To: design team
Subject: kick-off, polar-orbiting weather satellite

The forecast service needs cloud pictures of the whole Earth, by day and by night, from a morning orbit at 833 km. We will build two satellites a year.

**Pictures**
- Visible and thermal infrared, each with detail of 0.7 km and of 4.5 km at the point directly below.
- Successive passes lie 2,830 km apart at the equator, and their pictures must meet.
- Pictures are stored on board and sent down by S-band in ground passes of 10 minutes.
- Two customer-supplied radiation detectors, 4 kg together, need an open view of space.

**Orbit and duty**
- The sun stands 30 to 75 degrees above the orbit plane. Imaging runs without pause throughout that range.
- The Earth side stays pointed within 1 degree.
- 28 V supply. One year of work without repair.

**Launch**
- Mass: 215 kg at most.
- Envelope: 1,950 mm diameter and 3,000 mm above the separation plane. Rigid parts may hang 120 mm below it, outside the clamp band's room.
- The launcher's clamp band takes a lip 940 mm across with a 15 degree flank. It needs 40 mm free all round and 10 mm above the lip.
- Loads: 10 g along the launcher, 3 g across.
- The launch hall lifts with DIN 580 M10 eyes.

**Cost and shop**
- Aim for 3 million dollars a satellite without launch. Dedicated tools must pay back over two units a year, which in practice rules most of them out.
- We are a sheet-metal and machining shop. Our largest lathe swings 400 mm, and a small team of fitters does all the assembly, so every box must be reachable after closing up.

**Design reasoning**

**What the orbit asks for**

At 833 km the point below the satellite moves at about 6.6 km/s. Detail of 0.7 km therefore needs at least 9.4 lines a second. The sun stays on one side of the orbit plane, so one end of the satellite can face it and the other stays cold. I lay the body's long axis across the orbit, with the narrow end toward the sun and one side toward Earth.

**A body that is its own solar array**

Sun-tracking wings would need fewer cells. A panel of 562 cells gives about 31 W in full sun (562 x 0.055 W), so 90 W on the orbit's mean with 65 % sunlight takes about five panels. They also need a drive, rotating contacts and a release, which the cost aim and a year without repair speak against.

I fix cells to the body instead: eleven equal panels, seven rear skirts and the top deck, 92 strings in all. The twelve-sided body tapers from 1,310 to 1,110 mm over its corners, which leans the walls 4 degrees toward the sun. At 75 degrees of sun a wall at its best then takes cos 71 / cos 75 = 1.26 times what an upright one would. The twelfth side, about 500 mm wide at its foot, faces Earth with the antenna.

The strings have 88 to 101 cells. At 0.57 V a cell the longest stands at 58 V open at 28 C, and at -80 C, with 2.2 mV more a cell for each degree, at about 82 V. The bought regulator accepts 25 to 90 V and feeds the 28 V bus and a 6 Ah nickel-cadmium battery.

**Holding one side toward Earth**

Spinning the whole body would sweep the instrument off Earth for most of each turn. A momentum wheel lets the body turn once an orbit. I allow a steady disturbance of 0.0001 N m: over a quarter orbit of 1,520 s it tilts 17 N m s by 0.15 / 17 rad, or 0.5 degrees. Half that momentum would use the whole degree.

A small wheel at 3,000 rpm would be lighter, but makes 1.6 billion turns a year. A 700 mm wheel at 150 rpm makes 79 million, and fits inside the launcher ring. Its stainless rim gives 6.7 kg x 0.34² = 0.77 kg m2, and the aluminium web brings the wheel to about 1.1.

Brushes would wear in vacuum, so two brushless motors sit on the shaft, one a spare. Each is rated at 0.3 N m against an estimated 0.06 to 0.14 N m of friction. Two 6005 bearings carry the wheel. At 10 g its 14 kg push with 1.4 kN along the shaft. One bearing takes that, and for this light series a quarter of the static rating of about 6.5 kN is advised there, or 1.6 kN. Magnetic coils trim the axis, and two liquid-filled loops damp nutation.

**Two pictures from one motor**

One mirror face at 0.62 km a line would turn at 640 rpm and need balancing. The fine mirror has two faces meeting in a ridge, so 320 rpm gives 10.7 lines a second. A 40:120 gear pair turns the coarse mirror at 107 rpm. The synchronous motor is rated at 0.1 N m; four bearings at an allowed 0.01 N m each need 0.027 there, since two of them sit behind the 3:1 gears. That is still to be measured.

The fine telescope has a focal length of 1,350 mm, so a 1 mm detector sees 833 / 1,350 = 0.62 km. The coarse telescope uses a catalogue paraboloid of 50.8 mm focal length, because a second figured mirror would cost more than it brings.

**A cold detector without a machine**

A mechanical cooler takes power I don't have, and stored coolant runs out. A white 96 mm plate looks out past the cold end from two nested gilded cones. At 105 K it radiates 0.0072 m2 x 6.9 W/m2 x 0.9 = 45 mW, against an estimated heat load of 43.5 mW. A margin of 3 % on an estimate doesn't prove 105 K: the load must be measured in a cold vacuum chamber before release, and a higher one asks for a larger radiator round the cones.

**Shade for the instrument**

The sunshade must reach 1,835 mm from the body's axis toward Earth. The envelope allows 975, so it folds back over the top deck through 150 degrees. A motor would work once and then be dead weight; a torsion spring does the job. It gives 0.77 N m stowed and 0.4 N m open. Its legs push with at most 0.77 / 0.042 = 18 N. The fork's leg acts beside the fork, so the dry bronze bushes carry some 43 N between them and resist with about 0.05 N m at a friction of 0.2. A viscous damper of 4 N m s a radian brings the shade to its stop at 0.4 / 4 = 0.1 rad/s, where a spring leaf latches it.

For launch an A-frame is raised by hand under the shade, and a cord holds the two together with 2 kN. The shade's 6.5 kg pull with 0.64 kN at 10 g. A cutter frees the cord.

**Structure that opens again**

A closed shell would be stiff but would bury the boxes. I use a 25 mm ribbed base deck, twelve folded corner members, two frames and a top deck. Nine skirt panels unscrew from outside. The radiometer stands on its own 8 mm bench in front of the deck, so it is built and aligned aside.

**Making two a year**

No part pays for a mould or die. Most folded parts are laser-cut from 5052 sheet, most thick plates and blocks are milled in 6061, and small round parts are turned. Cones and antenna cup are spun over simple mandrels, which asks for sloping walls. The launcher ring and wheel rim are too wide for the lathe: both are rolled to hoops, welded and trued on the router. Recorders, transmitter, battery, motors and detectors are bought.

**Cables, assembly and service**

A laced ring of cables lies round the wheel housing, with a plug at every unit and one branch to the top deck. No cable crosses the shade hinge.

Blankets, ring and wheel go on the base deck first, then the radiometer and the boxes. The lower frame, its coil and the dampers follow. The middle frame and top deck slide in from behind on to pins, and the rear members close the frame. Skirts, panels and shade come last.

**Check against the brief**

- **Detail:** 0.62 and about 3.7 km, met by detector size. In the fine thermal channel diffraction at the 38 mm wide opening adds a blur of about 0.3 km; to be tested. Added by squares the two make 0.69 km, too close to 0.7 to call met there, so that channel's contrast must be worked out first.
- **Coverage:** met, 3,150 km in the fine picture and 3,140 in the coarse one against 2,830. The shade cuts the coarse view at 44 degrees. Recorded from 60 degrees on the open side, as the fine line is, it would span 2,900 km, and a tilt of 0.5 degrees about the flight path would use up that overlap of 70 km. The data formatter is therefore set to record the coarse line from 61 degrees. A full degree of tilt then leaves 60 degrees on one side and 45 on the other, or 2,035 + 900 = 2,935 km; detail in the added strip is badly stretched.
- **Storage and S-band:** two recorders and a 20 W transmitter; the antenna pattern is to be tested. Emptying a 101-minute orbit's record in one 10-minute pass takes playback at ten times the recording speed. That isn't shown yet; the recorders' capacity and the link's data rate have to be settled before release.
- **Radiation detectors:** met, both stand on the top deck.
- **Power:** to be tested. I estimate 79 W at worst; imaging takes 62, playback 7 and battery losses about 5, which leaves 5. The battery heater isn't listed there, and its 10 W would more than use that up if it stayed on; its share of each orbit must be worked out before release. Beyond the brief's range, with the sun square to the orbit plane, the array would give only some 58 W.
- **Supply:** met, 28 V.
- **Pointing within 1 degree:** to be tested.
- **One year:** to be tested. The scan motor has no spare, and the cooler warms from 97 to 105 K as its gold dulls.
- **Mass:** met, 193 kg.
- **Envelope:** met, 877 mm radius, 2,600 mm above the separation plane with the shade folded, and 90 mm below it.
- **Clamp band:** met, 45 mm free at the cooler and 15 mm above the lip.
- **Launch loads:** to be tested on the shaker.
- **Lifting:** met. Three M10 bosses hang from a spreader; the most loaded takes half the weight, 97 kg, against 230 kg for an eye.
- **Cost:** not costed. Fixed cells, the spring-driven shade, the catalogue paraboloid and the lack of moulds and dies serve it.
- **Access:** missed as long as two boxes are in doubt. The skirts open the sides and rear, but the data formatter and the command receiver stand at the front, behind the bench and between the electronics stacks. Before release a trial must show that hand and key reach them once the stack beside each is out through its skirt opening; if they don't, the deck needs a new layout, which the model doesn't have.

On the ground the shade's weight makes about 50 N m at its hinge, so it is only moved with that weight carried; let go, it could fall on a fitter. The spine's far end is turned down 36 mm, and a 12 mm hole there takes the hook of a travelling hoist, which carries 50 / 1.27 = 39 N with the shade open. That end stands free between the wings, so the hoist's line stays clear through all 150 degrees. The hole passes over the hinge at 97 degrees, but the centre of mass only near 110. The hoist's upright pull loses its lever on the way there: at 80 degrees it is already 50 x sin 30 / 0.38 = 66 N, and past 97 it would tip the shade forward. From 80 to 110 degrees a second cord from the hole, drawn level from behind, therefore holds the shade, while the hoist's line follows just slack; the cord takes 50 x sin 30 / 1.22 = 20 N at most.

design.py (build123d, millimetres) builds the pieces and their assembly, and ends with product, the parts list, where each made piece names the folder of its shop programs. Its other words: bodies: what moves as one, the first standing still; joins: how the copies of a body hold; joints: a tree, each at 0 in the pose drawn; after: joints that move first; holds_by: the pair that keeps a setting, or hand, or load; stops: copies that meet at the end of a range; couples: gears, screws, belts and cables; springs: their two ends; cables: drawn only; order: each copy with the way it comes from, and how far; show: about six seconds of the product at work; stands: false if it is held, hung or bolted down; mounted: what a wall, door or bench holds; bends: pressed aside as the other moves; yearly: how many are made in a year; spec: the ratings, loads, sizes and flows of such a product; drives: what moves each axis. Part 1 of 5:

FILE: design.py
"""The white panel (-y) faces Earth; z is the pitch axis."""
import functools
import itertools
import math
from collections import namedtuple

from build123d import *


Arc = namedtuple("Arc", "x y")  # in an outline: the point that an arc between its neighbours passes through
CLEAR = {3: 3.4, 4: 4.5, 5: 5.5, 6: 6.6}  # clearance holes
DOWEL_HOLE, DOWEL_SLIP = 3.98, 4.02  # reamed tight for a 4 mm pin, and to slide over it
DOWEL_SLOT, STAY_SLOT = 5, 6.5  # overall lengths of the slots that take up the scatter between two far holes
DIAMOND_LAND, DIAMOND_HEAD = 1, (3.99, 4)  # a relieved locating pin: its lands, and its g6 head
EDGE_BREAK = 0.3  # on cut edges that a hand meets: plates are chamfered, small pieces tumbled and thin sheet brushed. It is drawn on the launcher ring's lip only
BONDED = 0.25  # a socket's size over the tube that is bonded or welded into it
CLINCH = {3: (4.2, 6.3, 1.5), 4: (5.4, 7.9, 2)}  # self-clinching nuts: hole, body, height
DOWN = (Align.CENTER, Align.CENTER, Align.MAX)
UP = (Align.CENTER, Align.CENTER, Align.MIN)
X, Y, Z = Vector(1, 0, 0), Vector(0, 1, 0), Vector(0, 0, 1)
SIDES = (-1, 1)


def sin(angle):
    return math.sin(math.radians(angle))


def cos(angle):
    return math.cos(math.radians(angle))


def tan(angle):
    return math.tan(math.radians(angle))


# ---------------------------------------------------------------- sizes of the body
Z_DECK, Z_HAT, Z_TOP = 200, 500, 1580  # top of the base deck, foot of the solar panels, top deck
R_BASE, R_TOP = 655, 555  # over the corners
WHITE_ANGLE, FACET_ANGLE = 46.5, 28.5  # the white panel is facet 11; facets 0 to 10 carry cells
WHITE = 11
CORNER_LEAN = math.degrees(math.atan2(R_BASE - R_TOP, Z_TOP - Z_DECK))
SHEET, BEND_R = 1.5, 2  # covers and skirts; one inside radius serves all sheet up to 2 mm
BLANKET_T, HEM_W = 0.5, 14  # twenty crinkled layers of aluminised film under amber polyimide pass 3 % of the radiant heat; they are drawn as one smooth sheet

DECK_T, DECK_FLOOR, DECK_RIB, DECK_INSET, POCKET_R = 25, 6, 6, 3, 11
DECK_RINGS = ((75, 256), (266, 440), (470, 700))  # the pockets lie between these radii
DECK_FRONT_RIB, DECK_BOSS = 22, (629, 34)  # a boss under each corner member: where it lies, and its radius
RING_R, RING_H, RING_BOLT_R = 470, 85, 452  # launcher ring, 940 across its clamp lip; the band has 40 of room all round, and 10 above it
RING_WALL, RING_FLANGE, RING_LIP, RING_FLANK = (460, 464), (444, 10), 5, 15  # the flank is that of a Marman band's shoes
RING_SECTION = [(RING_FLANGE[0], 0), (RING_WALL[1], 0), (RING_WALL[1], RING_LIP + (RING_R - RING_WALL[1]) * tan(RING_FLANK) - RING_H), (RING_R, RING_LIP - RING_H), (RING_R, -RING_H),
                (RING_WALL[0], -RING_H), (RING_WALL[0], -RING_FLANGE[1]), (RING_FLANGE[0], -RING_FLANGE[1])]
RIM_R, RIM_SLOPE = 735, 13
WALL_FLANGE, WALL_SCREW_U, FLANGE_END = 30, 100, 40  # flanges of the rim and of the front walls; they end this far from a corner
SKIRT_FOOT, SKIRT_STATIONS = 2.5, (-240, -130, -20)  # the skirts are screwed on from outside, and each is a hatch

FACE_T, CORE_T, BACK_T = 1, 12, 0.4  # a panel's face, honeycomb and inner skin
PANEL_GAP, CORE_MARGIN, CORE_ENDS = 0.8, 36, (30, 1050)
MEMBER_T, MEMBER_LEG, MEMBER_R, MEMBER_ENDS = 3, 32, 4, (-298, 1079)  # they run from the base deck to the top deck
FRONT_MEMBER_FOOT = 3  # the two over the radiometer stand on the lower frame, which the bench carries there
BLOCK_H, BLOCK_DEPTH, BLOCK_FACE, BLOCK_HOLE_Y = 36, 40, (16, 31), -24  # the members' feet, and the hoist blocks under the top deck
BLOCK_STATIONS, BLOCK_SCREW_W, FOOT_BOLT_X, HOIST_DROP = (11, 27), 23.5, 11, 66
FRAME_T, FRAME_FLANGE, Z_MID, FRAME_RECESS = 2, 24, 1040, 14
FRAME_R, FRAME_CORE, CORE_INSERT = 430, 20, 14  # the frames' opening; honeycomb and a skin under the middle one make it a stiff ring
HOIST_D, HOIST_PROUD, HOIST_FLATS, HOIST_THREAD, HOIST_RELIEF = 25, 8, 22, 20, (7.6, 3)  # a boss seats the 25 mm collar of a DIN 580 M10 eye, and takes its 17 mm shank
FRAME_STATIONS, FRAME_SCREW_W = (15, 556, 1068), 20  # along a corner and across from it
PANEL_STATIONS, EDGE_STATIONS, PANEL_SCREW_W = (145, 449, 755, 1045), (55, 355, 620, 1000), 8.5  # screws in the corner plates, and between them
PANEL_HOLE = 3.6  # ISO 273 coarse, for the M3 screws along a panel's edges
PIN_STATION, PIN_L = 900, 10  # each panel hangs on two pins while it is screwed on, and the frames lie on others
CLIP_LEG, CLIP_L, CLIP_T = 15, 44, 0.8  # the small plates over the corners
BEAM_X, BEAM_W, BEAM_H, BEAM_T, BEAM_Y = 185, 60, 45, 3, (-485, 475)  # under the top deck

CELL_W, CELL_H, CELL_T, CELL_GAP, BLOCK_GAP = 22, 21.5, 0.6, 2, 1.5  # pitches of the 20 mm cells
CELL_BLOCKS = ((13, 5), (12, 3), (13, 3), (12, 5), (11, 8), (12, 8), (10, 9), (11, 8))  # columns and rows, from the foot up
STRINGS = ((0, 1), (2, 3), (4,), (5,), (6,), (7,))  # the blocks that lie in series: 88 to 101 cells of 0.45 V, less one diode, give 39 V or more
PANEL_PLUG, PLUG_INSET = (150, 10, 8), 14  # the dark strip over each solar panel
# The rear skirts and the top deck carry close-laid blocks, each a string of its own. They also take in the sun that keeps the equipment warm
CLOSE_BLOCK, CLOSE_CELL, CLOSE_GAP = (7, 13), (20.5, 20), 0.5  # columns and rows; the rows overlap like shingles
CLOSE_W, CLOSE_L = CLOSE_BLOCK[0] * CLOSE_CELL[0] - CLOSE_GAP, CLOSE_BLOCK[1] * CLOSE_CELL[1]
SKIRT_PORT_V, SKIRT_PORT_D, SKIRT_LANE = 150.5, 6, 8  # the leads go inside between a skirt's two blocks
DECK_PITCH, DECK_BUS_X, DECK_BUS_LANE = CLOSE_W + 10, 6, 6  # screws and cables lie in the lanes between the top deck's six rows
DECK_END_BLOCKS, DECK_SIDE_BLOCKS = (-20, 100), (344, 145)  # along x, those of the first and the last row; and the two that lie across the rows

CUP_U, CUP_V, CUP_D, CUP_H, CUP_T, CUP_DRAFT = -76, 315, 228, 42, 1.2, 6  # round antenna
FEED_H, FEED_ARMS = 70, (72, 44)
FEED_TAIL, FEED_SLIT = 10, (2, 33)  # M8 behind the cup, and the quarter-wave slit that balances the feed
PADS = ((102, 890), (106, 760), (83, 1005), (-154, 759), (-142, 627), (151, 230), (21, 156), (25, 30))
EARTH_SENSOR, STRAP, VENTS = (124, 190), (-59, 80), ((38, 82), (-134, 82))

# ---------------------------------------------------------------- sizes of the sensor bay
Y_BENCH, BENCH_T, Y_FRONT = -480, 8, -690  # front of the optical bench, and of the bright plates
Z_FLOOR, Z_SHELF, TRAY_T, TRAY_LIP = 112, 402, 2, 24
BAY_LEFT, BAY_RIGHT = -88, 368
CROSS_X, CROSS_ARM_X, CROSS_ARM_TOP, CROSS_TOP = (102, 292), (-25, 416), 496, 612
WINDOW_X, WINDOW_TOP = (122, 262), 478
SCAN = (-68, 56)  # degrees from nadir toward the top. Below -64 the mirrors see cold space; a line is recorded from -61 (coarse) or -60 (fine) to the shade, at 44 or 50: 3,140 or 3,150 km, for 2,830 between passes
BAFFLE_T, FIN_FOOT, FIN_REACH = 3, 20, 60
SLOT_X, SLOT_TOP = (12, 58), 360  # in the left bright plate, open at its foot
HOOD_X, HOOD_FRONT, HOOD_Z, HOOD_TOP = (369, 518), -680, (198, 174), 398
AMBER_X, AMBER_Y, AMBER_Z, AMBER_TOP, AMBER_SLOPE = 600, (-640, -228), 172, 332, 8
SILVER = ((-458, -472, 20), (-458, -560, 6), (-303, -700, 0), (-186, -755, 10), (-74, -750, 44), (-52, -691.5, 112), (-28, -691.5, 112))  # corners in plan, and the height of the lower edge
SILVER_TOP = 300
RED = ((520, -672), (548, -672), (672, -300), (674, -100), (520, -100))  # the red cover's bottom
RED_Z, RED_TOP, RED_LEFT, RED_RAMP, PILLAR_L = 54, 170, 372, 20, 140
RED_RAMP_DEPTH = (530, 268)  # at its foot and its head: it stays outside the clamp band
SOCKET_REAR, SOCKET_POST = 14, 20  # a test socket's shell and solder cups; the spacers that keep them off the telescope

# ---------------------------------------------------------------- sizes of the radiometer
FINE_Y, FINE_Z, X_SPLIT = -620, 278, 290  # the fine scan axis; where the gearbox parts
MODULE, PINION_TEETH, GEAR_TEETH, GEAR_ANGLE, BACKLASH = 1, 40, 120, -30, 0.06
CENTRES = MODULE * (PINION_TEETH + GEAR_TEETH) / 2
COARSE = (CENTRES * cos(GEAR_ANGLE), CENTRES * sin(GEAR_ANGLE))  # the coarse axis, behind and under the fine one
SHIM = 0.5  # DIN 988, picked at assembly for the bearings' preload
CASE_T, COVER_T, CASE_TOP, CASE_BACK = 34, 36 + SHIM, 37, Y_BENCH - FINE_Y
CASE_OUTLINE = [(-42, CASE_TOP, 20), (CASE_BACK, CASE_TOP), (CASE_BACK, -108), (20, -108, 30), (-42, -45, 20)]
SCAN_BEARING = (12, 28, 8)  # 6001
SCAN_STATOR, SCAN_ROTOR = (60, 36, 19), (35, 20)
GEAR_BORE, GEAR_BOSS, GEAR_FACE, GEAR_HUB, SLEEVE_L = 12.02, 2, 10, 10, 6
FLAT, FLAT_L, INDEX_FLAT = 0.5, 8, 4.5  # flats for the set screws, and the one that clocks an index disc; they all look toward Earth
DRUM_D, DRUM_BACK, DRUM_HUB, DRUM_X = 108, 39, 13, 241  # two faces: 10.7 lines a second at 320 rpm, 0.62 km apart
DRUM_HOLES = (6, 36, 24, 36)  # they lighten it: how many, on what radius, how wide and how deep
GEAR_HOLES = ((-42, -12), (-42, 12))  # they balance the coarse mirror
SMALL_DRUM_D, SMALL_DRUM_HUB, SMALL_DRUM_X = 52, 34, 385
BARREL_D, BARREL_BORE, BARREL_L, BRACKET_T, X_SCOPE = 126, 110, 162, 20, -60  # fine telescope
PRIMARY_R, MIRROR_T, FOCUS_SHIM = 360, 16, 0.4  # radius of curvature; the shim is lapped until the telescope is in focus
PRIMARY_PILOT, SECONDARY_PILOT, SECONDARY_D, SPIDER_T = (28, 5), 8, 32, 2
# The spider's one window lies on a single face of the fine mirror throughout the scan. Between the lines it sees space, and then two black targets of known temperature
PUPIL, TARGET, TARGET_ROOT, TARGET_XY = (SCAN[1] - 90, SCAN[0] + 90), (80, 94, 4), 9, (176, -594)
X_COOLER, BLOCK_W, BLOCK_NOSE, RELAY_D, BEAM_HOLE = -230, 44, 42, 30, 11  # detector block
# The cooler looks out of the silver housing's open end, and leans away from Earth. Its gold cone hides all that is warm from the plate, and is itself held at 180 K by the white radiator round its mouth.
# The plate takes 23 mW from the first stage, 11 through the tube, 7 from Earth and 2.5 from bias and lead, and sheds them at 105 K with the gold dulled to an emittance of 0.05; new, it reaches 97 K
COOLER_TILT, COLD_FREE, COLD_PLATE, COLD_GAP, COLD_SPIGOT, COLD_CHIP = 15, 60, (96, 2.5), 3, 6, (6, 4)
COLD_TUBE, COLD_FOOT, COLD_SEAT, COLD_FILTER, COLD_LEAD = (10, 9), 8, 7, (10, 1), (27, 2)  # the lead passes this far from the axis, through holes of this size
THIMBLE_D, THIMBLE_BORE, THIMBLE_NOSE, THIMBLE_GAP, COLD_STOP = 16, 13, 5, 2, 7  # the first stage reaches back to carry the cold tube and the filter
COOLER_PILOT, COOLER_FLANGE, COOLER_STEP, COOLER_SPIGOT, COOLER_BOLT_R, CLAMP_T = (12, 4), (88, 6), (66, 3), 6, 39, 2  # each cone's floor is clamped between a flange and a ring
Z_HUB = COLD_FREE - COLD_GAP - COOLER_FLANGE[1]  # the back of the first stage's flange, from the block's face
COOLER_RING = (44, 42, Z_HUB - COOLER_FLANGE[1] - 2 * COOLER_STEP[1])
CONE_T, CONE_FOOT, CONE_BRIM, INNER_CONE, OUTER_CONE = 0.8, 49, 7, (154, 14), (190, 12)  # depth and slope
RADIATOR_T, RADIATOR = 1.5, ((70, 140), (30, 180), (-66, 135), (-218, -6), (-218, -94))  # its corners away from the cone
CUBE, CUBE_INDEX, PROBE_NOSE, DETECTOR_TUBE_D, DETECTOR_SPIGOT = 20, 2.4, 8, 20, (30, 11)
DETECTOR_WAY = BLOCK_W / 2 + COLD_FREE - COLD_SPIGOT - COLD_CHIP[1] / 2  # from the cube's middle to either detector
MIRROR_GAP = BARREL_L - FOCUS_SHIM - 2 * MIRROR_T
BACK_FOCUS = X_SCOPE + MIRROR_T + MIRROR_GAP - X_COOLER + DETECTOR_WAY - CUBE * (1 - 1 / CUBE_INDEX)
MAGNIFICATION = BACK_FOCUS / (PRIMARY_R / 2 - MIRROR_GAP)  # 7.5: a focal length of 1,350, so that a detector of 1 mm sees 0.62 km
SECONDARY_R = 2 * BACK_FOCUS / (MAGNIFICATION - 1)
# The coarse telescope is a catalogue 90 degree off-axis paraboloid, which has one focus for both bands; a detector of 0.23 mm sees 3.7 km
X_PARABOLOID, PARABOLOID_D, PARABOLOID_FOCUS, PARABOLOID_BACK, PARABOLOID_HOLES = 553, 38.1, 50.8, 24, 12
COARSE_BLOCK_H, COARSE_SPINE, COARSE_FOOT, COARSE_WINDOW = 44, 12, 20, 48

WHEEL_R, WHEEL_RIM, WEB_Z, SPOKES = 340, (20, 20), -36, 6  # rim and web: 1.1 kg m2, 17 N m s at 150 rpm
WEB_T, WEB_FLANGE, WEB_HUB, WEB_RING, SPOKE_W = 25, 8, 60, 12, 18  # deep spokes: the rim rings above 60 Hz, and sags less than 1 mm at 15 g
WHEEL_BEARING = (25, 47, 12)  # 6005
WHEEL_STATOR, WHEEL_ROTOR, WHEEL_GAP = (90, 62, 20), (61, 20), 10
HOUSING_D, HOUSING_H, HOUSING_PILOT, HOUSING_FLANGE, CAP_T = 110, 66, 64, (136, 8), 8
HUB_D, HUB_PILOT, SHAFT_BORE, TACH_FLAT = 62, 30, 18, 11
LEAD_HOLE, LEAD_ANGLES = 7, (80, 100)  # the motors' leads leave their end faces through the spacer between them, where they are potted in silicone
HALL_LANE = 2.4  # a stator's Hall cable lies this far beside its phase cable, in the same hole
MOTORS_TOP = 2 * (WHEEL_GAP + WHEEL_STATOR[2])
UPPER_BEARING_Z = MOTORS_TOP + SHIM + WHEEL_GAP
TACH_Z, TACH_R, TACH_HOLES = UPPER_BEARING_Z + WHEEL_BEARING[2] + WHEEL_GAP, 24, 24
DOME_H, DOME_TOP, MIRROR_FOOT, PICKUP_REACH, LOCK_NUT = 39.5, 8, 22, 19, (39, 9)  # the dome holds the pickups 0.5 over the tachometer disc

# ---------------------------------------------------------------- sizes of the sunshade
X_SHADE, Y_HINGE, Z_HINGE, SHADE_RANGE = 185, -372, 1688, 150  # stowed, it leans back over the top deck within R845, inside the sensor bay's R877
Z_SPINE, SPINE_Y, SPINE_HALF, SPINE_FLANGE, SPINE_T, ROOF = 1548, (-536, -1635), 40, 36, 3, 42
LIFT_LIP, LIFT_HOLE = 36, (22, 12)  # the spine's far end is turned down this far; its hole, so deep and so wide, takes a hoist's hook when the shade is swung on the ground
WING_SKIN, WING_CORE = 0.4, 8
DARK_WING = [(4, -1835), (38, -1817), (42, -1768, 9), (62, -1768, 9), (62, -1805), (458, -1598), (727, -875), (785, -545), (4, -723)]  # down the slope, and y
PALE_WING = [(4, -1815), (458, -1598), (738, -865), (440, -622), (4, -723)]
WING_SCREW_S, WING_SCREW_Y = 18, range(-760, -1601, -105)
ROOT_W, ROOT_Y = 28, (-735, -1625)  # a solid bar between the skins takes each wing's root
ARM_SLOPE, ARM_D, ARM_WALL, ARM_ENDS, SOCKET = 14.5, 24, 4, (27, 448), 28
SHOE_L, SHOE_STATIONS = 150, (10, 72, 134)
POST_T, POST_R, POST_FILLET, POST_FOOT, FORK_R, FORK_W, FORK_ROOT = 18, 12, 7.5, (50, 10), 15, 36, 20
BUSH_D, BUSH_FLANGE, END_PLAY = 15, (19, 1), 0.25
FORK_GAP, FORK_FILLET = POST_T / 2 + END_PLAY + BUSH_FLANGE[1], 4.5
PIN_D, PIN_ENDS, ANCHOR = 12, (-78, FORK_W / 2), 42  # ANCHOR: from the hinge to the spring's pins
SPRING_WIRE, SPRING_R, SPRING_PITCH, SPRING_TURNS, SPRING_PRELOAD = 2, 9.5, 2.15, 17, 160  # 0.4 N m when open, 0.77 N m when stowed
HINGE_DAMPER = (30, 18, 12)  # 4 N m s a radian: the shade arrives at 6 degrees a second, and rebounds on the latch with 50 N
LATCH_T, LATCH_W, LATCH_NECK, LATCH_BITE, LATCH_GAP = 0.3, 11, 10, 3, 0.8
LATCH_BOSS, Z_LATCH = (15, 14), 1601  # on the post, beside the arm
# The launch rest is an A-frame that is raised square to the stowed spine. Two cones locate the spine on it, and a tie holds it down with 2 kN
Y_TIE, Z_REST, REST_RANGE = -1098, 1606, SHADE_RANGE - 90
REST_T, REST_FOOT_X, REST_LEG, REST_HEAD, REST_PLAY = 12, 110, 24, (68, 40), 0.9  # a wave washer in the play on each side centres the rest
BASE_T, BASE_FRONT, BASE_BACK, PIVOT_D, PIVOT_SHOULDER = 3, 46, 13, 8, 5
CONE_X, REST_CONE, CUTTER_DROP, TIE_D = 26, (8, 5, 6, 12), 22, 4  # a cone's foot and height, and its shank
TIE_SLOT, CUTTER_NOSE, CUTTER_THROAT = 10, 14, 8  # the cut end leaves by the cutter's wide throat and an open slot, and touches neither
KICK_T, KICK_HALF, KICK_ROOT, KICK_L, KICK_RISE = 0.8, 25, 6, 50, 5  # two fingers push the spine off its cones with 25 N; they start under the seat, and rise over it

TRAY, TRAY_WALL, TRAY_END, BOARD, BOARD_HOLES, BOARD_Z = (150, 110, 27.5), 3, 12, (116, 92, 1.6), (48, 34), 7
BOARD_WIRES = 40  # the row of pads that is wired to the tray's plug
PLUG_REAR, PLUG_NOTCH, JACK_POST = (27.5, 10.7), 28.8, 5  # D-subminiature shell A to MIL-DTL-24308
COIL_R, COIL_SECTION, LOOP = 465, (14, 12), (940, 440)  # magnetic coils
# Two loops of tube, full of a dense liquid (4 cSt, 1,860 kg/m3), span the room between the frames; each has 0.2 kg m2, and nutation dies away in about an hour
DAMPER_D, DAMPER_WALL, DAMPER_BEND, DAMPER_SPAN, DAMPER_X = 25, 1.5, 75, 956, 270
MANIFOLD, DAMPER_SOCKET, DAMPER_BORE_Z, DAMPER_SUMP, DAMPER_NECK = (46, 40, 54), 8, 28, 15, 20
CLAMP_WALL, CLAMP_W, CLAMP_REACH, CLAMP_Y = 1.5, 13, 21, 385  # loop clamps steady them under the middle frame
BATTERY_WASHER, HEATER = (14, 4.3, 2), (200, 80, 0.5)  # the battery stands on insulators, and its own heater keeps it above 5 C
# bought units on the base deck: bearing from the white panel, radius, and length, width, height
UNITS = {"Recorder": (((94.5, 410), (-94.5, 410)), (300, 250, 160)),
         "Battery": (((180, 400),), (270, 170, 140)),
         "Power regulator": (((148, 440),), (220, 110, 120)),
         "Tube transmitter": (((-146, 408),), (290, 110, 90)),
         "Data formatter": (((13, 345),), (190, 110, 150)),
         "Command receiver": (((-13, 345),), (190, 110, 100))}
STACKS = ((52, 400), (-52, 400))
TOP_UNITS = {"Gamma detector": (((-100, 420),), (170, 120, 100)), "Electron detector": (((-62, 420),), (150, 100, 80)), "Sun sensor": (((-128, 450),), (80, 60, 40))}


# ================================================================ geometry of the frustum
def corner(k, z):
    radius = R_BASE + (R_TOP - R_BASE) * (z - Z_DECK) / (Z_TOP - Z_DECK)
    angle = WHITE_ANGLE / 2 + k % 12 * FACET_ANGLE
    return Vector(radius * sin(angle), -radius * cos(angle), z)


@functools.cache
def facet(k, z=Z_HAT):
    """The outside of facet k, about its middle at height z: x along it, y up the slope, z outward."""
    a, b = corner(k, z), corner(k + 1, z)
    return Plane((a + b) / 2, b - a, (b - a).cross(corner(k, z + 100) - a))


def lean(k):
    return math.degrees(math.asin(facet(k).z_dir.Z))


def half_width(k, z):
    return (corner(k + 1, z) - corner(k, z)).length / 2


def plan(z, depth, further=lambda k: 0):
    """The twelve corners at height z of a skin that lies depth under the outside, and further in, level."""
    ways = [facet(k).x_dir.cross(Z) for k in range(12)]
    far = [ways[k].dot(corner(k, z)) - depth / cos(lean(k)) - further(k) for k in range(12)]
    points = []
    for k in range(12):
        a, b = ways[k - 1], ways[k]
        points.append(((far[k - 1] * b.Y - far[k] * a.Y) / a.cross(b).Z, (far[k] * a.X - far[k - 1] * b.X) / a.cross(b).Z))
    return points


@functools.cache
def edge(k):
    """Corner k: z runs up it from the panels' foot, y points outward."""
    along = corner(k, Z_TOP) - corner(k, Z_HAT)
    return Plane(corner(k, Z_HAT), (facet(k - 1).z_dir + facet(k).z_dir).cross(along), along)


def turn(k):
    return facet(k - 1).z_dir.get_angle(facet(k).z_dir)


def seam(k, side, station, across, height):
    """A screw's place beside corner k, on the facet after it (side 1) or before it (-1)."""
    normal, up = facet(k if side > 0 else k - 1).z_dir, edge(k).z_dir
    return Plane(edge(k).origin + up * station + up.cross(normal) * across * side + normal * height, up, normal).location


def corner_at(k, z):
    return edge(k).location * Pos(0, 0, (z - Z_HAT) / cos(CORNER_LEAN))


def at(point, axis=Z):
    return Plane(tuple(point), z_dir=tuple(axis)).location


def ring_of(count, radius, z, start=0, axis=Z):
    return [at((radius * cos(start + 360 * i / count), radius * sin(start + 360 * i / count), z), axis) for i in range(count)]


def bearing_at(angle, radius, z):
    """A place on a deck, so many degrees round from the white panel; its -y points outward."""
    return Rot(0, 0, angle) * Pos(0, -radius, z)


def polar(angle, radius, z):
    return bearing_at(angle, radius, z).position


def within(place, places):
    return [place.inverse() * p for p in places]


def on(place, places):
    return [place * p for p in places]


def behind(screws, depth):
    """The places of the clinch nuts that these screws reach through so much work."""
    return [p * Pos(0, 0, -depth) * Rot(180, 0, 0) for p in screws]


def setback(angle, t, radius=BEND_R):
    return (radius + t) * tan(abs(angle) / 2)


# ================================================================ features
def sketch(plane, points):
    """A closed outline. A point is (x, y), (x, y, corner radius) or an Arc."""
    with BuildSketch(plane) as face:
        with BuildLine():
            for before, point, after in zip(points[-1:] + points, points, points[1:] + points[:1]):
                if isinstance(point, Arc):
                    ThreePointArc(before[:2], tuple(point), after[:2])
                elif not isinstance(after, Arc):
                    Line(point[:2], after[:2])
        make_face()
        for point in points:
            if len(point) == 3:
                fillet(face.vertices().sort_by_distance((*point[:2], 0))[0], point[2])
    return face.sketch


def box(x0, x1, y0, y1, *radius):
    return [(x0, y0, *radius), (x1, y0, *radius), (x1, y1, *radius), (x0, y1, *radius)]


def plate(plane, points, t, mode=Mode.ADD):
    extrude(sketch(plane, list(points)), amount=t, dir=plane.z_dir, mode=mode)


def chamfered(points):
    """The half section through (diameter, z) or (diameter, z, chamfer)."""
    outline = []
    for before, point, after in zip(points[-1:] + points, points, points[1:] + points[:1]):
        here = Vector(point[0] / 2, point[1])
        if len(point) == 3:
            outline += [tuple(here + (Vector(p[0] / 2, p[1]) - here).normalized() * point[2])[:2] for p in (before, after)]
        else:
            outline.append(Arc(here.X, here.Y) if isinstance(point, Arc) else (here.X, here.Y))
    return outline


def turned(points, mode=Mode.ADD):
    revolve(sketch(Plane.XZ, chamfered(points)), Axis.Z, mode=mode)


def rods(places, d, length, mode=Mode.ADD, align=UP):
    with Locations(*places):
        Cylinder(d / 2, length, align=align, mode=mode)


def holes(places, d, depth):
    rods(places, d, depth, Mode.SUBTRACT, DOWN)


def slotted_holes(places, d, length, depth):
    """Each is long along its place's y."""
    with BuildSketch(*places) as slot:
        SlotOverall(length, d, rotation=90)
    extrude(slot.sketch, amount=-depth, mode=Mode.SUBTRACT)


def countersinks(places, d, rim):
    with Locations(*places):
        Cone(d / 2, rim / 2, (rim - d) / 2, align=DOWN, mode=Mode.SUBTRACT)


def tube(outside, bore, length, lead_in=0):
    ends = (lead_in,) if lead_in else ()
    turned([(bore, 0, *ends), (outside, 0, *ends), (outside, length, *ends), (bore, length, *ends)])


def fold(plane, a, b, angle, t, radius=BEND_R):
    """Bends the sheet on plane along its edge a to b (metal on the left), up for a positive angle. Gives the flange's plane: x from b to a, y away from the bend."""
    a, b = (plane.from_local_coords((*p, 0)) for p in (a, b))
    along, up = (a - b).normalized(), plane.z_dir
    centre = b + up * (t + radius if angle > 0 else -radius)
    axis = Axis(centre, along if angle > 0 else -along)
    revolve(sketch(Plane(b, along, along.cross(up)), box(0, (a - b).length, 0, t)), axis, abs(angle))
    return Plane(centre + (b - centre).rotate(axis, abs(angle)), along, up.rotate(axis, abs(angle)))


def flange(plane, a, b, angle, t, reach, mitre=0, radius=BEND_R):
    """A straight flange, reach wide over the outside."""
    length, flat = math.dist(a, b), reach - setback(angle, t, radius)
    leaf = fold(plane, a, b, angle, t, radius)
    plate(leaf, [(0, 0), (length, 0), (length - mitre, flat), (mitre, flat)], t)
    return leaf


def strip(plane, points, t, radius, length):
    """Sheet folded along a line of points, with the metal on the line's left."""
    points = [Vector(*p) for p in points]
    ways = [(b - a).normalized() for a, b in zip(points, points[1:])]
    right, left = [], []
    for point, before, after in zip(points, ways[:1] + ways, ways + ways[-1:]):
        inner, bend = point + Z.cross(before + after) * (t / (1 + before.dot(after))), before.cross(after).Z
        right.append((point.X, point.Y, radius + t * (bend > 0))[:3 if bend else 2])
        left.append((inner.X, inner.Y, radius + t * (bend < 0))[:3 if bend else 2])
    plate(plane, right + left[::-1], length)


# ================================================================ where the pieces and their screws stand
DECK_AT = Pos(0, 0, Z_DECK)
RING_AT = Pos(0, 0, Z_DECK - DECK_T)
Y_DECK = Y_BENCH + BENCH_T  # the deck's straight front edge
RING_SCREWS = ring_of(12, RING_BOLT_R, Z_DECK - DECK_T - RING_FLANGE[1], 15, -Z)


def wall_screws(k, z, places):
    """Upright screws through a flange that reaches in from facet k."""
    side = facet(k, z)
    inward = Z.cross(side.x_dir)
    return [Pos(side.origin + side.x_dir * u + inward * (WALL_FLANGE - 9)) for u in places]


def skirt_at(k, lift=0):
    """Skirts and walls lie on the corner members."""
    return facet(k, Z_DECK).location * Pos(0, 0, lift - FACE_T)


def skirt_screws(k):
    """The front walls have a member on one side only, and the bench covers the right one's foot."""
    sides = [(c, side) for c, side in ((k, 1), (k + 1, -1)) if c in PLAIN_CORNERS]
    return [seam(c, side, s, FRAME_SCREW_W, SHEET - FACE_T) for c, side in sides for s in SKIRT_STATIONS[k == 0:]]


BOTH = (-WALL_SCREW_U, WALL_SCREW_U)
PLAIN_CORNERS, WIDE_CORNERS = range(1, 11), (0, 11)
HOIST_CORNERS = (1, 7, 9)  # the stowed shade leaves these three open to the slings of a spreader above it, and the centre of mass lies between them
SKIRT_FACETS = range(3, 10)
RIM_U = {**{k: BOTH for k in range(2, 10)}, 1: (70, 108)}
HEAD_U = {0: BOTH, 10: BOTH, WHITE: (-170, 170)}
SKIRT_SCREWS = [p for k in range(WHITE) for p in skirt_screws(k)]
SEGMENT_SCREWS = [Pos(0, 0, SHEET) * p for k, us in RIM_U.items() for p in wall_screws(k, Z_DECK, us)]
HAT_SCREWS = [Pos(0, 0, FRAME_T) * p for k, us in HEAD_U.items() for p in wall_screws(k, Z_HAT, us)]
HAT_NUTS = behind(HAT_SCREWS, FRAME_T + SHEET)
BENCH_HEAD_SCREWS = [Pos(x, Y_BENCH + BENCH_T / 2, Z_HAT + FRAME_T) for x in (-306, -100, 100, 306)]


def rim_at(k):
    return Plane(facet(k, Z_DECK).origin, facet(k).x_dir, Z).location


def frame_screws(level, corners=range(12)):
    return [seam(k, side, FRAME_STATIONS[level], FRAME_SCREW_W, -FACE_T) for k in corners for side in SIDES]


def panel_screws(k):
    return [seam(c, side, s, PANEL_SCREW_W, CLIP_T) for c, side in ((k, 1), (k + 1, -1)) for s in PANEL_STATIONS]


def edge_screws(k):
    return [seam(c, side, s, PANEL_SCREW_W, 0) for c, side in ((k, 1), (k + 1, -1)) for s in EDGE_STATIONS]


def block_screws(k, z):
    """Through the member into the foot or hoist block that stands at height z."""
    return [seam(k, side, (z - Z_HAT) / cos(CORNER_LEAN) + s, BLOCK_SCREW_W, -FACE_T) for side in SIDES for s in BLOCK_STATIONS]


def block_holes(k, z, places):
    """Upright holes in that block's top."""
    return [Pos((corner_at(k, z + BLOCK_H) * Pos(x, BLOCK_HOLE_Y, -BLOCK_HOLE_Y * tan(CORNER_LEAN))).position) for x in places]


def member_pins(k):
    """Two stand out for the panels; three reach in under the lower frames' bends and the top deck's flange."""
    pins = [seam(k, side, PIN_STATION, PANEL_SCREW_W, FACE_T) for side in SIDES]
    bend, depth = BEND_R + FRAME_T, FACE_T + MEMBER_T
    for z, inside, drop in ((Z_HAT + bend, depth + bend, bend), (Z_MID + bend, depth + bend, bend), (Z_TOP, depth, FRAME_FLANGE)) * (k in PLAIN_CORNERS):
        pins.append(facet(k).location * Pos(FRAME_SCREW_W - half_width(k, z), (z - Z_HAT + inside * sin(lean(k))) / cos(lean(k)) - drop - 2, -FACE_T))
    return pins


Z_HOIST = Z_TOP - HOIST_DROP
FOOT_BOLTS = [p for k in PLAIN_CORNERS for p in block_holes(k, Z_DECK, (-FOOT_BOLT_X, FOOT_BOLT_X))]
FOOT_SCREWS = [p for k in PLAIN_CORNERS for p in block_screws(k, Z_DECK)]
HOIST_SCREWS = [p for k in HOIST_CORNERS for p in block_screws(k, Z_HOIST)]
HOIST_AT = [p for k in HOIST_CORNERS for p in block_holes(k, Z_HOIST, [0])]
MEMBER_PINS = [p for k in range(12) for p in member_pins(k)]
FRAME_SCREWS = [p for k in range(12) for level in range(3) for p in frame_screws(level, [k])]
FLANGE_NUTS = behind(FRAME_SCREWS, MEMBER_T + FRAME_T)
PANEL_SCREWS = [seam(k, side, s, PANEL_SCREW_W, CLIP_T) for k in range(12) for side in SIDES for s in PANEL_STATIONS]
EDGE_SCREWS = [p for k in range(12) for p in edge_screws(k)]
PANEL_AT = [facet(k).location for k in range(12)]
REAR = 5  # the facet that the launch rest stands over
PANEL_PLUG_AT = [Plane(facet(k, Z_TOP).origin, facet(k).x_dir, Z).location * Pos(0, PLUG_INSET, BASE_T * (k == REAR)) for k in range(WHITE)]
BEAM_AT = [Pos(x, 0, Z_TOP - FRAME_T) for x in (BEAM_X, -BEAM_X)]
POST_HOLES, BEAM_HOLES = [(x, y) for x in (-17, 17) for y in (-470, -325)], [(0, lane * DECK_PITCH) for lane in (-1, 1, 3)]
POST_SCREWS = [Pos(X_SHADE + x, y, Z_TOP + POST_FOOT[1]) for x, y in POST_HOLES]
BEAM_SCREWS = [Pos(BEAM_X + x, y, Z_TOP) for x, y in BEAM_HOLES] + [Pos(-BEAM_X + x, y, Z_TOP) for x, y in BEAM_HOLES + POST_HOLES]
BLOCK_FEET = list(itertools.accumulate((rows * CELL_H + BLOCK_GAP for _, rows in CELL_BLOCKS), initial=4))
TOP_PORT = (-125, 385)  # the harness comes up through the top deck here
ACROSS = Rot(0, 0, 90) * Pos(0, -CLOSE_L / 2, 0)  # a close-laid block that lies with its length along x, about its middle
SKIRT_PORTS = [skirt_at(k, SHEET) * Pos(0, SKIRT_PORT_V, 0) for k in SKIRT_FACETS]
SKIRT_CELLS = [port * Pos(0, side * (CLOSE_W + SKIRT_LANE) / 2, 0) * ACROSS for port in SKIRT_PORTS for side in SIDES]
DECK_ROWS = [(DECK_END_BLOCKS[0], -2.5 * DECK_PITCH), *((DECK_BUS_X + side * (CLOSE_L + DECK_BUS_LANE) / 2, (row - 1.5) * DECK_PITCH) for row in range(4) for side in SIDES), (DECK_END_BLOCKS[1], 2.5 * DECK_PITCH)]
DECK_CELLS = [Pos(x, y, Z_TOP) * ACROSS for x, y in DECK_ROWS] + [Pos(DECK_SIDE_BLOCKS[0], side * DECK_SIDE_BLOCKS[1] - CLOSE_L / 2, Z_TOP) for side in SIDES]
ARRAY_PLUG_AT = [port * Pos(0, 24, -SHEET) * Rot(180, 0, 0) for port in SKIRT_PORTS] + [Pos(-60, 2 * DECK_PITCH + 24, Z_TOP)]  # inside each rear skirt, and on the top deck


def cell_places(size):
    return [panel * Pos(0, foot, 0) for block, foot in zip(CELL_BLOCKS, BLOCK_FEET) if block == size for panel in PANEL_AT[:WHITE]]


CUP_AT = PANEL_AT[WHITE] * Pos(CUP_U, CUP_V, 0)
CUP_SCREWS = on(CUP_AT, ring_of(3, 40, CUP_T, 90))
CUP_NUTS = behind(CUP_SCREWS, CUP_T + FACE_T)
FEED_AT = CUP_AT * Pos(0, 0, CUP_T) * Rot(0, 0, -45)
WHITE_PORTS = ((-2, 44), (128, 1030), (-118, 880))  # the pads' leads go inside here, each to a plug
WHITE_PLUG = (20, 16, 8)
PANEL_T = FACE_T + CORE_T + BACK_T
WHITE_PLUG_AT = [PANEL_AT[WHITE] * Pos(u, v + math.copysign(24, Z_MID - Z_HAT - v), -PANEL_T) * Rot(180, 0, 0) for u, v in WHITE_PORTS]

# sensor bay: upright plates stand on FRONT, whose x and y are the body's x and z
BENCH_AT = Plane((0, Y_DECK, Z_DECK), X, -Y).location
FRONT_AT = Plane((0, Y_FRONT + SHEET, 0), X, -Y).location
BENCH_SCREWS = [at((x, Y_BENCH, Z_DECK - DECK_T / 2), -Y) for x in (-370, -130, 20, 130, 230, 385)]
SHELF_AT, FLOOR_AT = Pos(0, Y_BENCH, Z_SHELF), Pos(0, Y_BENCH, Z_FLOOR)
SHELF_SCREWS = [at((x, Y_BENCH - TRAY_T, Z_SHELF + 15), -Y) for x in (-60, 90, 290)] + [Pos(470, Y_BENCH + BENCH_T / 2, Z_SHELF + TRAY_T)]
FLOOR_SCREWS = [at((x, Y_BENCH - TRAY_T, Z_FLOOR + 15), -Y) for x in (-60, 195, 340)]
FRONT_ROWS = (Z_FLOOR + 15, Z_SHELF - 13)
LEFT_SCREWS = [at((x, Y_FRONT, z), -Y) for x in (-10, 85) for z in FRONT_ROWS]
RIGHT_SCREWS = [at((x, Y_FRONT, z), -Y) for x in (308, 350) for z in FRONT_ROWS]
FIN_SCREWS = [at((x, Y_FRONT - BAFFLE_T, z), -Y) for x in (WINDOW_X[0] - 6.5, WINDOW_X[1] + 6.5) for z in FRONT_ROWS]
LIP_NUTS = behind(LEFT_SCREWS + RIGHT_SCREWS, SHEET + TRAY_T) + behind(FIN_SCREWS, SHEET + BAFFLE_T + TRAY_T)  # in floor and shelf by turns
FIN_AT = [Plane((x, Y_FRONT + SHEET - BAFFLE_T, sum(FRONT_ROWS) / 2), way, -Y).location for x, way in zip(WINDOW_X, (X, -X))]
HOOD_AT = Plane((sum(HOOD_X) / 2, Y_BENCH, HOOD_TOP - (HOOD_X[1] - HOOD_X[0]) / 2), X, -Y).location
HOOD_SCREWS = [at((x, Y_BENCH - SHEET, z), -Y) for x in (HOOD_X[0] + 13, HOOD_X[1] - 13) for z in (272, 300)]
AMBER_AT = Plane((AMBER_X - SHEET, Y_BENCH, AMBER_Z), Y, X).location
AMBER_SCREWS = [at((AMBER_X, Y_BENCH + BENCH_T / 2, z), X) for z in (210, 285)]
SILVER_AT = Pos(X_COOLER, FINE_Y, SILVER_TOP)
SILVER_SCREWS = [at((SILVER[0][0], Y_BENCH + BENCH_T / 2, z), -X) for z in (195, 280)] + [at((SILVER[-1][0] - 9, Y_FRONT - SHEET, z), -Y) for z in (150, 280)]
LID_SCREWS = [Pos(X_COOLER + side * 14, FINE_Y - 31, SILVER_TOP + SHEET) for side in SIDES]
RED_AT = Pos(*RED[0], RED_Z - SHEET)
PILLARS = [Pos(x, y, RED_Z) for x, y in ((560, -215), (575, -135), (575, Y_BENCH + BENCH_T / 2))]
RED_SCREWS = [p * Pos(0, 0, -SHEET) * Rot(180, 0, 0) for p in PILLARS]
SOCKET_AT = [skirt_at(2, SHEET) * Pos(98, 85, 0), Plane((80, Y_FRONT - SOCKET_POST, 285), X, -Y).location]  # umbilical, and the radiometer's test socket
SOCKET_SCREWS = [p * Pos(0, side * 24, 2) for p in SOCKET_AT for side in SIDES]
SOCKET_POSTS = behind(SOCKET_SCREWS[2:], 2)
PLATE_NUTS = behind(SOCKET_SCREWS[:2], 2 + SHEET) + behind(SOCKET_SCREWS[2:], 2 + SOCKET_POST + SHEET) + behind(SILVER_SCREWS[2:], 2 * SHEET)
PURGE_AT = at((268, -672, Z_FLOOR), -Z)
GAIN_SENSOR_AT = at((418, Y_BENCH, 326), -Y)  # it reads the ground's brightness, which sets the visible channels' gain
PREAMPLIFIER_AT = Plane((-370, Y_BENCH, 255), X, -Y).location
PREAMPLIFIER_SCREWS = [PREAMPLIFIER_AT * Pos(side * 26, 0, 2) for side in SIDES]
BENCH_PORTS = ((290, 350), (-290, 245), (575, 283))  # cable holes
TARGET_AT = [Pos(*TARGET_XY, Z_FLOOR + TRAY_T), Pos(*TARGET_XY, Z_SHELF) * Rot(0, 180, 0)]  # they reach over the slots of floor and shelf
TARGET_BOLTS = [at((side * 28, 0, -TRAY_T), -Z) for side in SIDES]
TARGET_SCREWS = [place * p for place in TARGET_AT for p in TARGET_BOLTS]
THERMISTOR_AT = [place * Pos(0, -12, TARGET[2]) for place in TARGET_AT]

# radiometer: its parts stand along z, which is the body's x; their x points to the bench
FINE_AT = Plane((X_SPLIT, FINE_Y, FINE_Z), Y, X).location
COARSE_AT = FINE_AT * Pos(*COARSE, 0)

SHAFTS_AT = (FINE_AT, COARSE_AT)
GEAR_L = GEAR_BOSS + GEAR_FACE + GEAR_HUB
SCAN_END = COVER_T + SLEEVE_L  # the index disc lies here
SCAN_BEARINGS = [p * Pos(0, 0, z) for p in SHAFTS_AT for z in (-CASE_T, COVER_T - SCAN_BEARING[2])]
SCAN_SLEEVES = [FINE_AT * Pos(0, 0, SCAN_BEARING[2] - CASE_T), *(p * Pos(0, 0, GEAR_L + SHIM) for p in SHAFTS_AT)]
CASE_BOLTS, CASE_DOWELS = ((-28, 25), (128, 28), (128, -99), (-28, -36)), ((48, 29), (6, -76))
CASE_SCREWS = [FINE_AT * Pos(x, y, COVER_T - 16) for x, y in CASE_BOLTS]
CASE_MOUNTS = [at((X_SPLIT - CASE_T / 2, Y_DECK, FINE_Z + y), Y) for y in (14, -25, -62)]
PICKUP_AT = [p * Pos(0, 30, COVER_T) for p in SHAFTS_AT]
PICKUP_BOLTS = [Pos(side * 8, 0, 4) for side in SIDES]
PICKUP_SCREWS = [place * p for place in PICKUP_AT for p in PICKUP_BOLTS]
DRUM_AT = Plane((DRUM_X, FINE_Y, FINE_Z), Y, -X).location
SMALL_DRUM_AT = COARSE_AT * Pos(0, 0, SMALL_DRUM_X - X_SPLIT)
SET_SCREWS = [p * at((-(d / 2 - FLAT + 6), 0, z), -X) for p, d, z in ((FINE_AT, 12, GEAR_L - GEAR_HUB / 2), (COARSE_AT, 12, GEAR_L - GEAR_HUB / 2), (DRUM_AT, 12, -DRUM_HUB / 2), (SMALL_DRUM_AT, 10, 8))]
SCOPE_AT = Plane((X_SCOPE, FINE_Y, FINE_Z), Y, X).location
BARREL_BOLT_R = (BARREL_D + BARREL_BORE) / 4
BARREL_SCREWS = on(SCOPE_AT, ring_of(3, BARREL_BOLT_R, -BRACKET_T, 60, -Z))
PRIMARY_SCREWS = on(SCOPE_AT, ring_of(3, 40, -BRACKET_T, 0, -Z))
SPIDER_AT = SCOPE_AT * Pos(0, 0, BARREL_L)
SPIDER_SCREWS = on(SPIDER_AT, ring_of(3, BARREL_BOLT_R, SPIDER_T, 60) + ring_of(3, 10, SPIDER_T))
SPIDER_DOWELS = on(SPIDER_AT, ring_of(2, BARREL_BOLT_R, SPIDER_T, 90))
SPIDER_SLOT = Pos((SPIDER_AT.inverse() * SPIDER_DOWELS[1]).position)
SCOPE_MOUNTS = [at((X_SCOPE - BRACKET_T / 2, Y_DECK, FINE_Z + side * 40), Y) for side in SIDES]
BLOCK_AT = Pos(X_COOLER, FINE_Y, FINE_Z)
BLOCK_MOUNTS = [at((X_COOLER + side * 13, Y_DECK, FINE_Z), Y) for side in SIDES]
RELAY_SEAT = 6
RELAY_L = X_SCOPE - BRACKET_T - X_COOLER - BLOCK_W / 2 + RELAY_SEAT - 0.5
DETECTOR_TUBE_AT = BLOCK_AT * at((-BLOCK_W / 2, 0, 0), -X)
DETECTOR_TUBE_L = DETECTOR_WAY + PROBE_NOSE - BLOCK_W / 2
CUBE_AT = BLOCK_AT * Rot(COOLER_TILT, 0, 0)
COOLER_AT = CUBE_AT * Pos(0, 0, -BLOCK_W / 2) * Rot(180, 0, 0)  # its z looks to space, and its y leans toward Earth
COOLER_SCREWS = [COOLER_AT * Pos(a * 14, b * 24, COOLER_FLANGE[1] + COOLER_STEP[1]) for a in SIDES for b in SIDES]
OUTER_CONE_AT, INNER_CONE_AT = COOLER_AT * Pos(0, 0, COOLER_FLANGE[1]), COOLER_AT * Pos(0, 0, Z_HUB - CONE_T)
CLAMP_RING_AT = [OUTER_CONE_AT * Pos(0, 0, CONE_T), INNER_CONE_AT * Rot(180, 0, 0)]
CLAMP_BOLTS = ring_of(6, COOLER_BOLT_R, CLAMP_T, 30)
CONE_SCREWS = [place * p for place in CLAMP_RING_AT for p in CLAMP_BOLTS]
RADIATOR_AT = INNER_CONE_AT * Pos(0, 0, INNER_CONE[0] + CONE_T)
COARSE_BLOCK_AT = Pos(X_PARABOLOID, FINE_Y + COARSE[0], FINE_Z + COARSE[1])
COARSE_BACK = CASE_BACK - COARSE[0]  # from the coarse axis to the bench
PARABOLOID_AT = COARSE_BLOCK_AT * Plane((PARABOLOID_BACK, 0, 0), Y, -X).location
PARABOLOID_SCREWS = on(PARABOLOID_AT, ring_of(2, PARABOLOID_HOLES, -COARSE_SPINE, 90, -Z))
PARABOLOID_DOWELS = on(PARABOLOID_AT, ring_of(2, PARABOLOID_HOLES, 2 - COARSE_SPINE))
COARSE_DETECTOR_AT = COARSE_BLOCK_AT * at((0, -PARABOLOID_FOCUS - PROBE_NOSE, 0), -Y)
COARSE_MOUNTS = [COARSE_BLOCK_AT * at((6 + side * 18, COARSE_BACK + BENCH_T, 0), Y) for side in SIDES]
BENCH_BACK_SCREWS = CASE_MOUNTS + SCOPE_MOUNTS + BLOCK_MOUNTS + COARSE_MOUNTS
# two dowels place each unit on the bench
BENCH_DOWELS = {unit: [at((x, Y_BENCH + 6, z + up), Y) for up in heights] for unit, x, z, heights in (
    ("Scanner case", X_SPLIT - CASE_T / 2, FINE_Z, (29, -88)), ("Telescope bracket", X_SCOPE - BRACKET_T / 2, FINE_Z, (56, -56)),
    ("Detector block", X_COOLER, FINE_Z, (15, -15)), ("Coarse block", X_PARABOLOID + 6, FINE_Z + COARSE[1], (15, -15)))}
UNIT_DOWELS = [p for places in BENCH_DOWELS.values() for p in places]

# momentum wheel
WHEEL_BEARINGS = [DECK_AT * Pos(0, 0, z) for z in (-WHEEL_BEARING[2], UPPER_BEARING_Z)]
WHEEL_MOTORS = [DECK_AT * Pos(0, 0, WHEEL_GAP + i * (WHEEL_GAP + WHEEL_STATOR[2])) for i in range(2)]
WHEEL_SLEEVES = [DECK_AT * Pos(0, 0, z) for z in (0, WHEEL_GAP + WHEEL_STATOR[2], UPPER_BEARING_Z - WHEEL_GAP, TACH_Z - WHEEL_GAP)]
HOUSING_SCREWS = ring_of(6, 61.5, Z_DECK + HOUSING_FLANGE[1], 30)
CAP_AT = DECK_AT * Pos(0, 0, HOUSING_H)
DOME_AT = CAP_AT * Pos(0, 0, CAP_T)
CAP_SCREWS = on(DOME_AT, ring_of(6, 50, 4))
HORIZON_SENSORS = [DOME_AT * Pos(side * 5.5, 0, DOME_H) for side in SIDES]
HORIZON_AMPLIFIERS = [bearing_at(side * (WHITE_ANGLE / 2 + 2 * FACET_ANGLE), 92, Z_DECK) for side in SIDES]  # each astride a rib
AMPLIFIER_SCREWS = [place * p for place in HORIZON_AMPLIFIERS for p in within(PREAMPLIFIER_AT, PREAMPLIFIER_SCREWS)]
WHEEL_PICKUPS = [DOME_AT * Pos(0, side * TACH_R, DOME_H) for side in SIDES]
WEB_AT = DECK_AT * Pos(0, 0, WEB_Z - WEB_T)
WHEEL_RIM_AT = WEB_AT * Pos(0, 0, WEB_T - WEB_FLANGE)
RIM_SCREWS = on(WEB_AT, ring_of(2 * SPOKES, WHEEL_R, WEB_T, 15))
TRIM_HOLES = ring_of(2 * SPOKES, WHEEL_R, -WHEEL_RIM[1], 0, -Z)  # in the rim, for the screws that the balancing machine asks for
HUB_HOLES = on(WEB_AT, ring_of(6, 25, 0, 30, -Z))
HUB_SCREWS, MIRROR_SCREWS = HUB_HOLES[1:5], [p * Pos(0, 0, MIRROR_FOOT) for p in (HUB_HOLES[0], HUB_HOLES[5])]
MIRROR_AT = WEB_AT * Plane.XZ.location

# sunshade: the arm's parts stand on ARM_AT, whose x runs back up the arm and whose z is the hinge
HINGE_AT = Plane((X_SHADE, Y_HINGE, Z_HINGE), Y, X).location
ARM_AT = HINGE_AT * Rot(0, 0, ARM_SLOPE)
TUBE_AT = ARM_AT * at((-ARM_ENDS[0], 0, 0), -X)
SPINE_AT = Plane((X_SHADE, SPINE_Y[0], Z_SPINE), X, -Y).location
WING_AT = [Plane((X_SHADE + side * SPINE_HALF, 0, Z_SPINE), (side * cos(ROOF), 0, -sin(ROOF)), (side * sin(ROOF), 0, cos(ROOF))).location for side in SIDES]
WING_T = 2 * WING_SKIN + WING_CORE
WING_SCREWS = [wing * Pos(WING_SCREW_S, side * y, WING_T) for wing, side in zip(WING_AT, SIDES) for y in WING_SCREW_Y]
SHOE_Y = Y_HINGE - (ARM_ENDS[1] - SOCKET) * cos(ARM_SLOPE)
SHOE_AT = Plane((X_SHADE, SHOE_Y, Z_SPINE), Y, X).location
SHOE_SCREWS = [at((X_SHADE, SHOE_Y - y, Z_SPINE - SPINE_T), -Z) for y in SHOE_STATIONS]
FORK_PIN, POST_PIN = ARM_AT * at((-ANCHOR, 0, FORK_W / 2), -Z), HINGE_AT * at((0, -ANCHOR, POST_T / 2), -Z)  # they anchor the spring
SHOE_PIN = ARM_AT * Pos(SOCKET / 2 - ARM_ENDS[1], 0, -16)
PIN_SET_SCREW = HINGE_AT * at((0, PIN_D / 2 - FLAT + 6, 0), Y)
CLIP_GROOVE = (10, 1.3)
HINGE_DAMPER_Z = -FORK_W / 2 - 0.5 - HINGE_DAMPER[2]
CLIP_Z = (PIN_ENDS[0] + 3, HINGE_DAMPER_Z - CLIP_GROOVE[1])  # outside the spring, and between it and the damper
BUSH_AT = [ARM_AT * at((0, 0, side * FORK_GAP), Z * side) for side in SIDES]
Y_NOSE = SPINE_Y[0] + 8  # the front of the post's hook, behind the latch
LATCH_AT = Plane((X_SHADE + (LATCH_BOSS[0] - POST_FOOT[0]) / 2, SPINE_Y[0] - LATCH_BITE + LATCH_T, Z_LATCH), X, -Y).location
LATCH_SCREWS = [LATCH_AT * Pos(side * 3.5, 0, LATCH_T) for side in SIDES]
SHADE_SWITCH_AT = at((X_SHADE, SPINE_Y[0] - 16, Z_SPINE - SPINE_T - 12), -Z)
TENSIONER_AT = at((X_SHADE, Y_TIE, Z_SPINE - SPINE_T), -Z)
BEAM_NUTS = [at((p.position.X, p.position.Y, Z_TOP - FRAME_T - BEAM_T), -Z) for p in POST_SCREWS + BEAM_SCREWS]  # seven in each beam

# launch rest: it lies folded on the top deck; its x is the pivot and its y runs to its head
SEAT = (HINGE_AT * Rot(0, 0, -SHADE_RANGE) * HINGE_AT.inverse() * Pos(X_SHADE, Y_TIE, Z_SPINE)).position  # where the stowed spine meets it
REST_L = (SEAT.Z - Z_REST) / sin(REST_RANGE)
REST_AT = Plane((0, SEAT.Y + REST_L * cos(REST_RANGE), Z_REST), -X, Z).location
BASE_AT = REST_AT * Pos(0, 0, Z_TOP - Z_REST)
REST_HALF = REST_FOOT_X + REST_LEG / 2
REST_SCREWS = [BASE_AT * Pos(side * REST_FOOT_X, y, BASE_T) for side in SIDES for y in (5, 32)]
PIVOT_AT = [REST_AT * at((side * REST_HALF, 0, 0), X * side) for side in SIDES]
REST_CONES = [REST_AT * at((side * CONE_X - X_SHADE, REST_L, 0), Y) for side in SIDES]
KICK_AT = REST_AT * Pos(-X_SHADE, REST_L - CUTTER_DROP, REST_T / 2)
CUTTER_AT = KICK_AT * Pos(0, 0, KICK_T)
CUTTER_SCREWS = [CUTTER_AT * Pos(side * 18, 0, 4) for side in SIDES]


# equipment
def unit_places(name):
    z = Z_DECK + BATTERY_WASHER[2] if name == "Battery" else Z_DECK if name in UNITS else Z_TOP
    return [bearing_at(angle, radius, z) for angle, radius in {**UNITS, **TOP_UNITS}[name][0]]


def unit_feet(name):
    length, width, _ = {**UNITS, **TOP_UNITS}[name][1]
    return [Pos(a * (width / 2 - 7), b * (length / 2 - 7), 4) for a in SIDES for b in SIDES]


UNIT_SCREWS = [place * foot for name in UNITS if name != "Battery" for place in unit_places(name) for foot in unit_feet(name)]
BATTERY_SCREWS = on(unit_places("Battery")[0], unit_feet("Battery"))
HEATER_AT = unit_places("Battery")[0] * Plane((14 - UNITS["Battery"][1][1] / 2, 0, 20 + HEATER[1] / 2), Y, -X).location
TOP_UNIT_SCREWS = [place * foot for name in TOP_UNITS for place in unit_places(name) for foot in unit_feet(name)]
STACK_AT = [bearing_at(angle, radius, Z_DECK) for angle, radius in STACKS]
TRAY_AT = [stack * Pos(0, 0, level * TRAY[2]) for stack in STACK_AT for level in range(3)]
BOARD_AT = [tray * Pos(0, 0, BOARD_Z) for tray in TRAY_AT]
TRAY_BOLTS = [Pos(a * (TRAY[0] - TRAY_END) / 2, b * (TRAY[1] / 2 - 8), 0) for a in SIDES for b in SIDES]
STACK_SCREWS = [stack * Pos(0, 0, 3 * TRAY[2] + SHEET) * p for stack in STACK_AT for p in TRAY_BOLTS]
BOARD_BOLTS = [Pos(a * BOARD_HOLES[0], b * BOARD_HOLES[1], BOARD[2]) for a in SIDES for b in SIDES]
BOARD_SCREWS = [board * p for board in BOARD_AT for p in BOARD_BOLTS]
PLUG_AT = Plane((0, TRAY[1] / 2, TRAY[2] - 8), -X, Y).location
PLUG_BOLTS = [Pos(side * 16.65, 0, 1) for side in SIDES]  # D-subminiature shell A, 15 pins
JACK_POSTS = [tray * PLUG_AT * p * Pos(0, 0, JACK_POST) * Rot(180, 0, 0) for tray in TRAY_AT for p in PLUG_BOLTS]
PLUG_SCREWS = [tray * PLUG_AT * p * Pos(0, 0, JACK_POST + 1) for tray in TRAY_AT for p in PLUG_BOLTS]
COIL_AT = [Pos(0, 0, z + FRAME_T) for z in (Z_HAT, Z_MID)]
COIL_LUGS = ring_of(4, COIL_R + 16, 4, 45)
LOOP_LUGS = [Pos(a * 16, b * (LOOP[0] / 2 + 22), 4) for a in SIDES for b in SIDES]
COIL_SCREWS = [p for place in COIL_AT for p in on(place, COIL_LUGS)] + on(COIL_AT[1], LOOP_LUGS)
STAY_SCREWS = [Pos(0, side * 3 * DECK_PITCH, Z_TOP) for side in SIDES]  # they tie the momentum coil's head to the top deck
Z_MID_SKIN = Z_MID - FRAME_CORE - BACK_T
DAMPER_AT = [Rot(0, 0, angle) * Pos(DAMPER_X, 0, Z_HAT + FRAME_T) for angle in (0, 180)]
DAMPER_TOP = Z_MID_SKIN - CLAMP_WALL - DAMPER_D / 2 - Z_HAT - FRAME_T  # the middle of the loop's upper run
MANIFOLD_AT = [place * Rot(0, 0, angle) * Pos(0, DAMPER_SPAN / 2, 0) for place in DAMPER_AT for angle in (0, 180)]
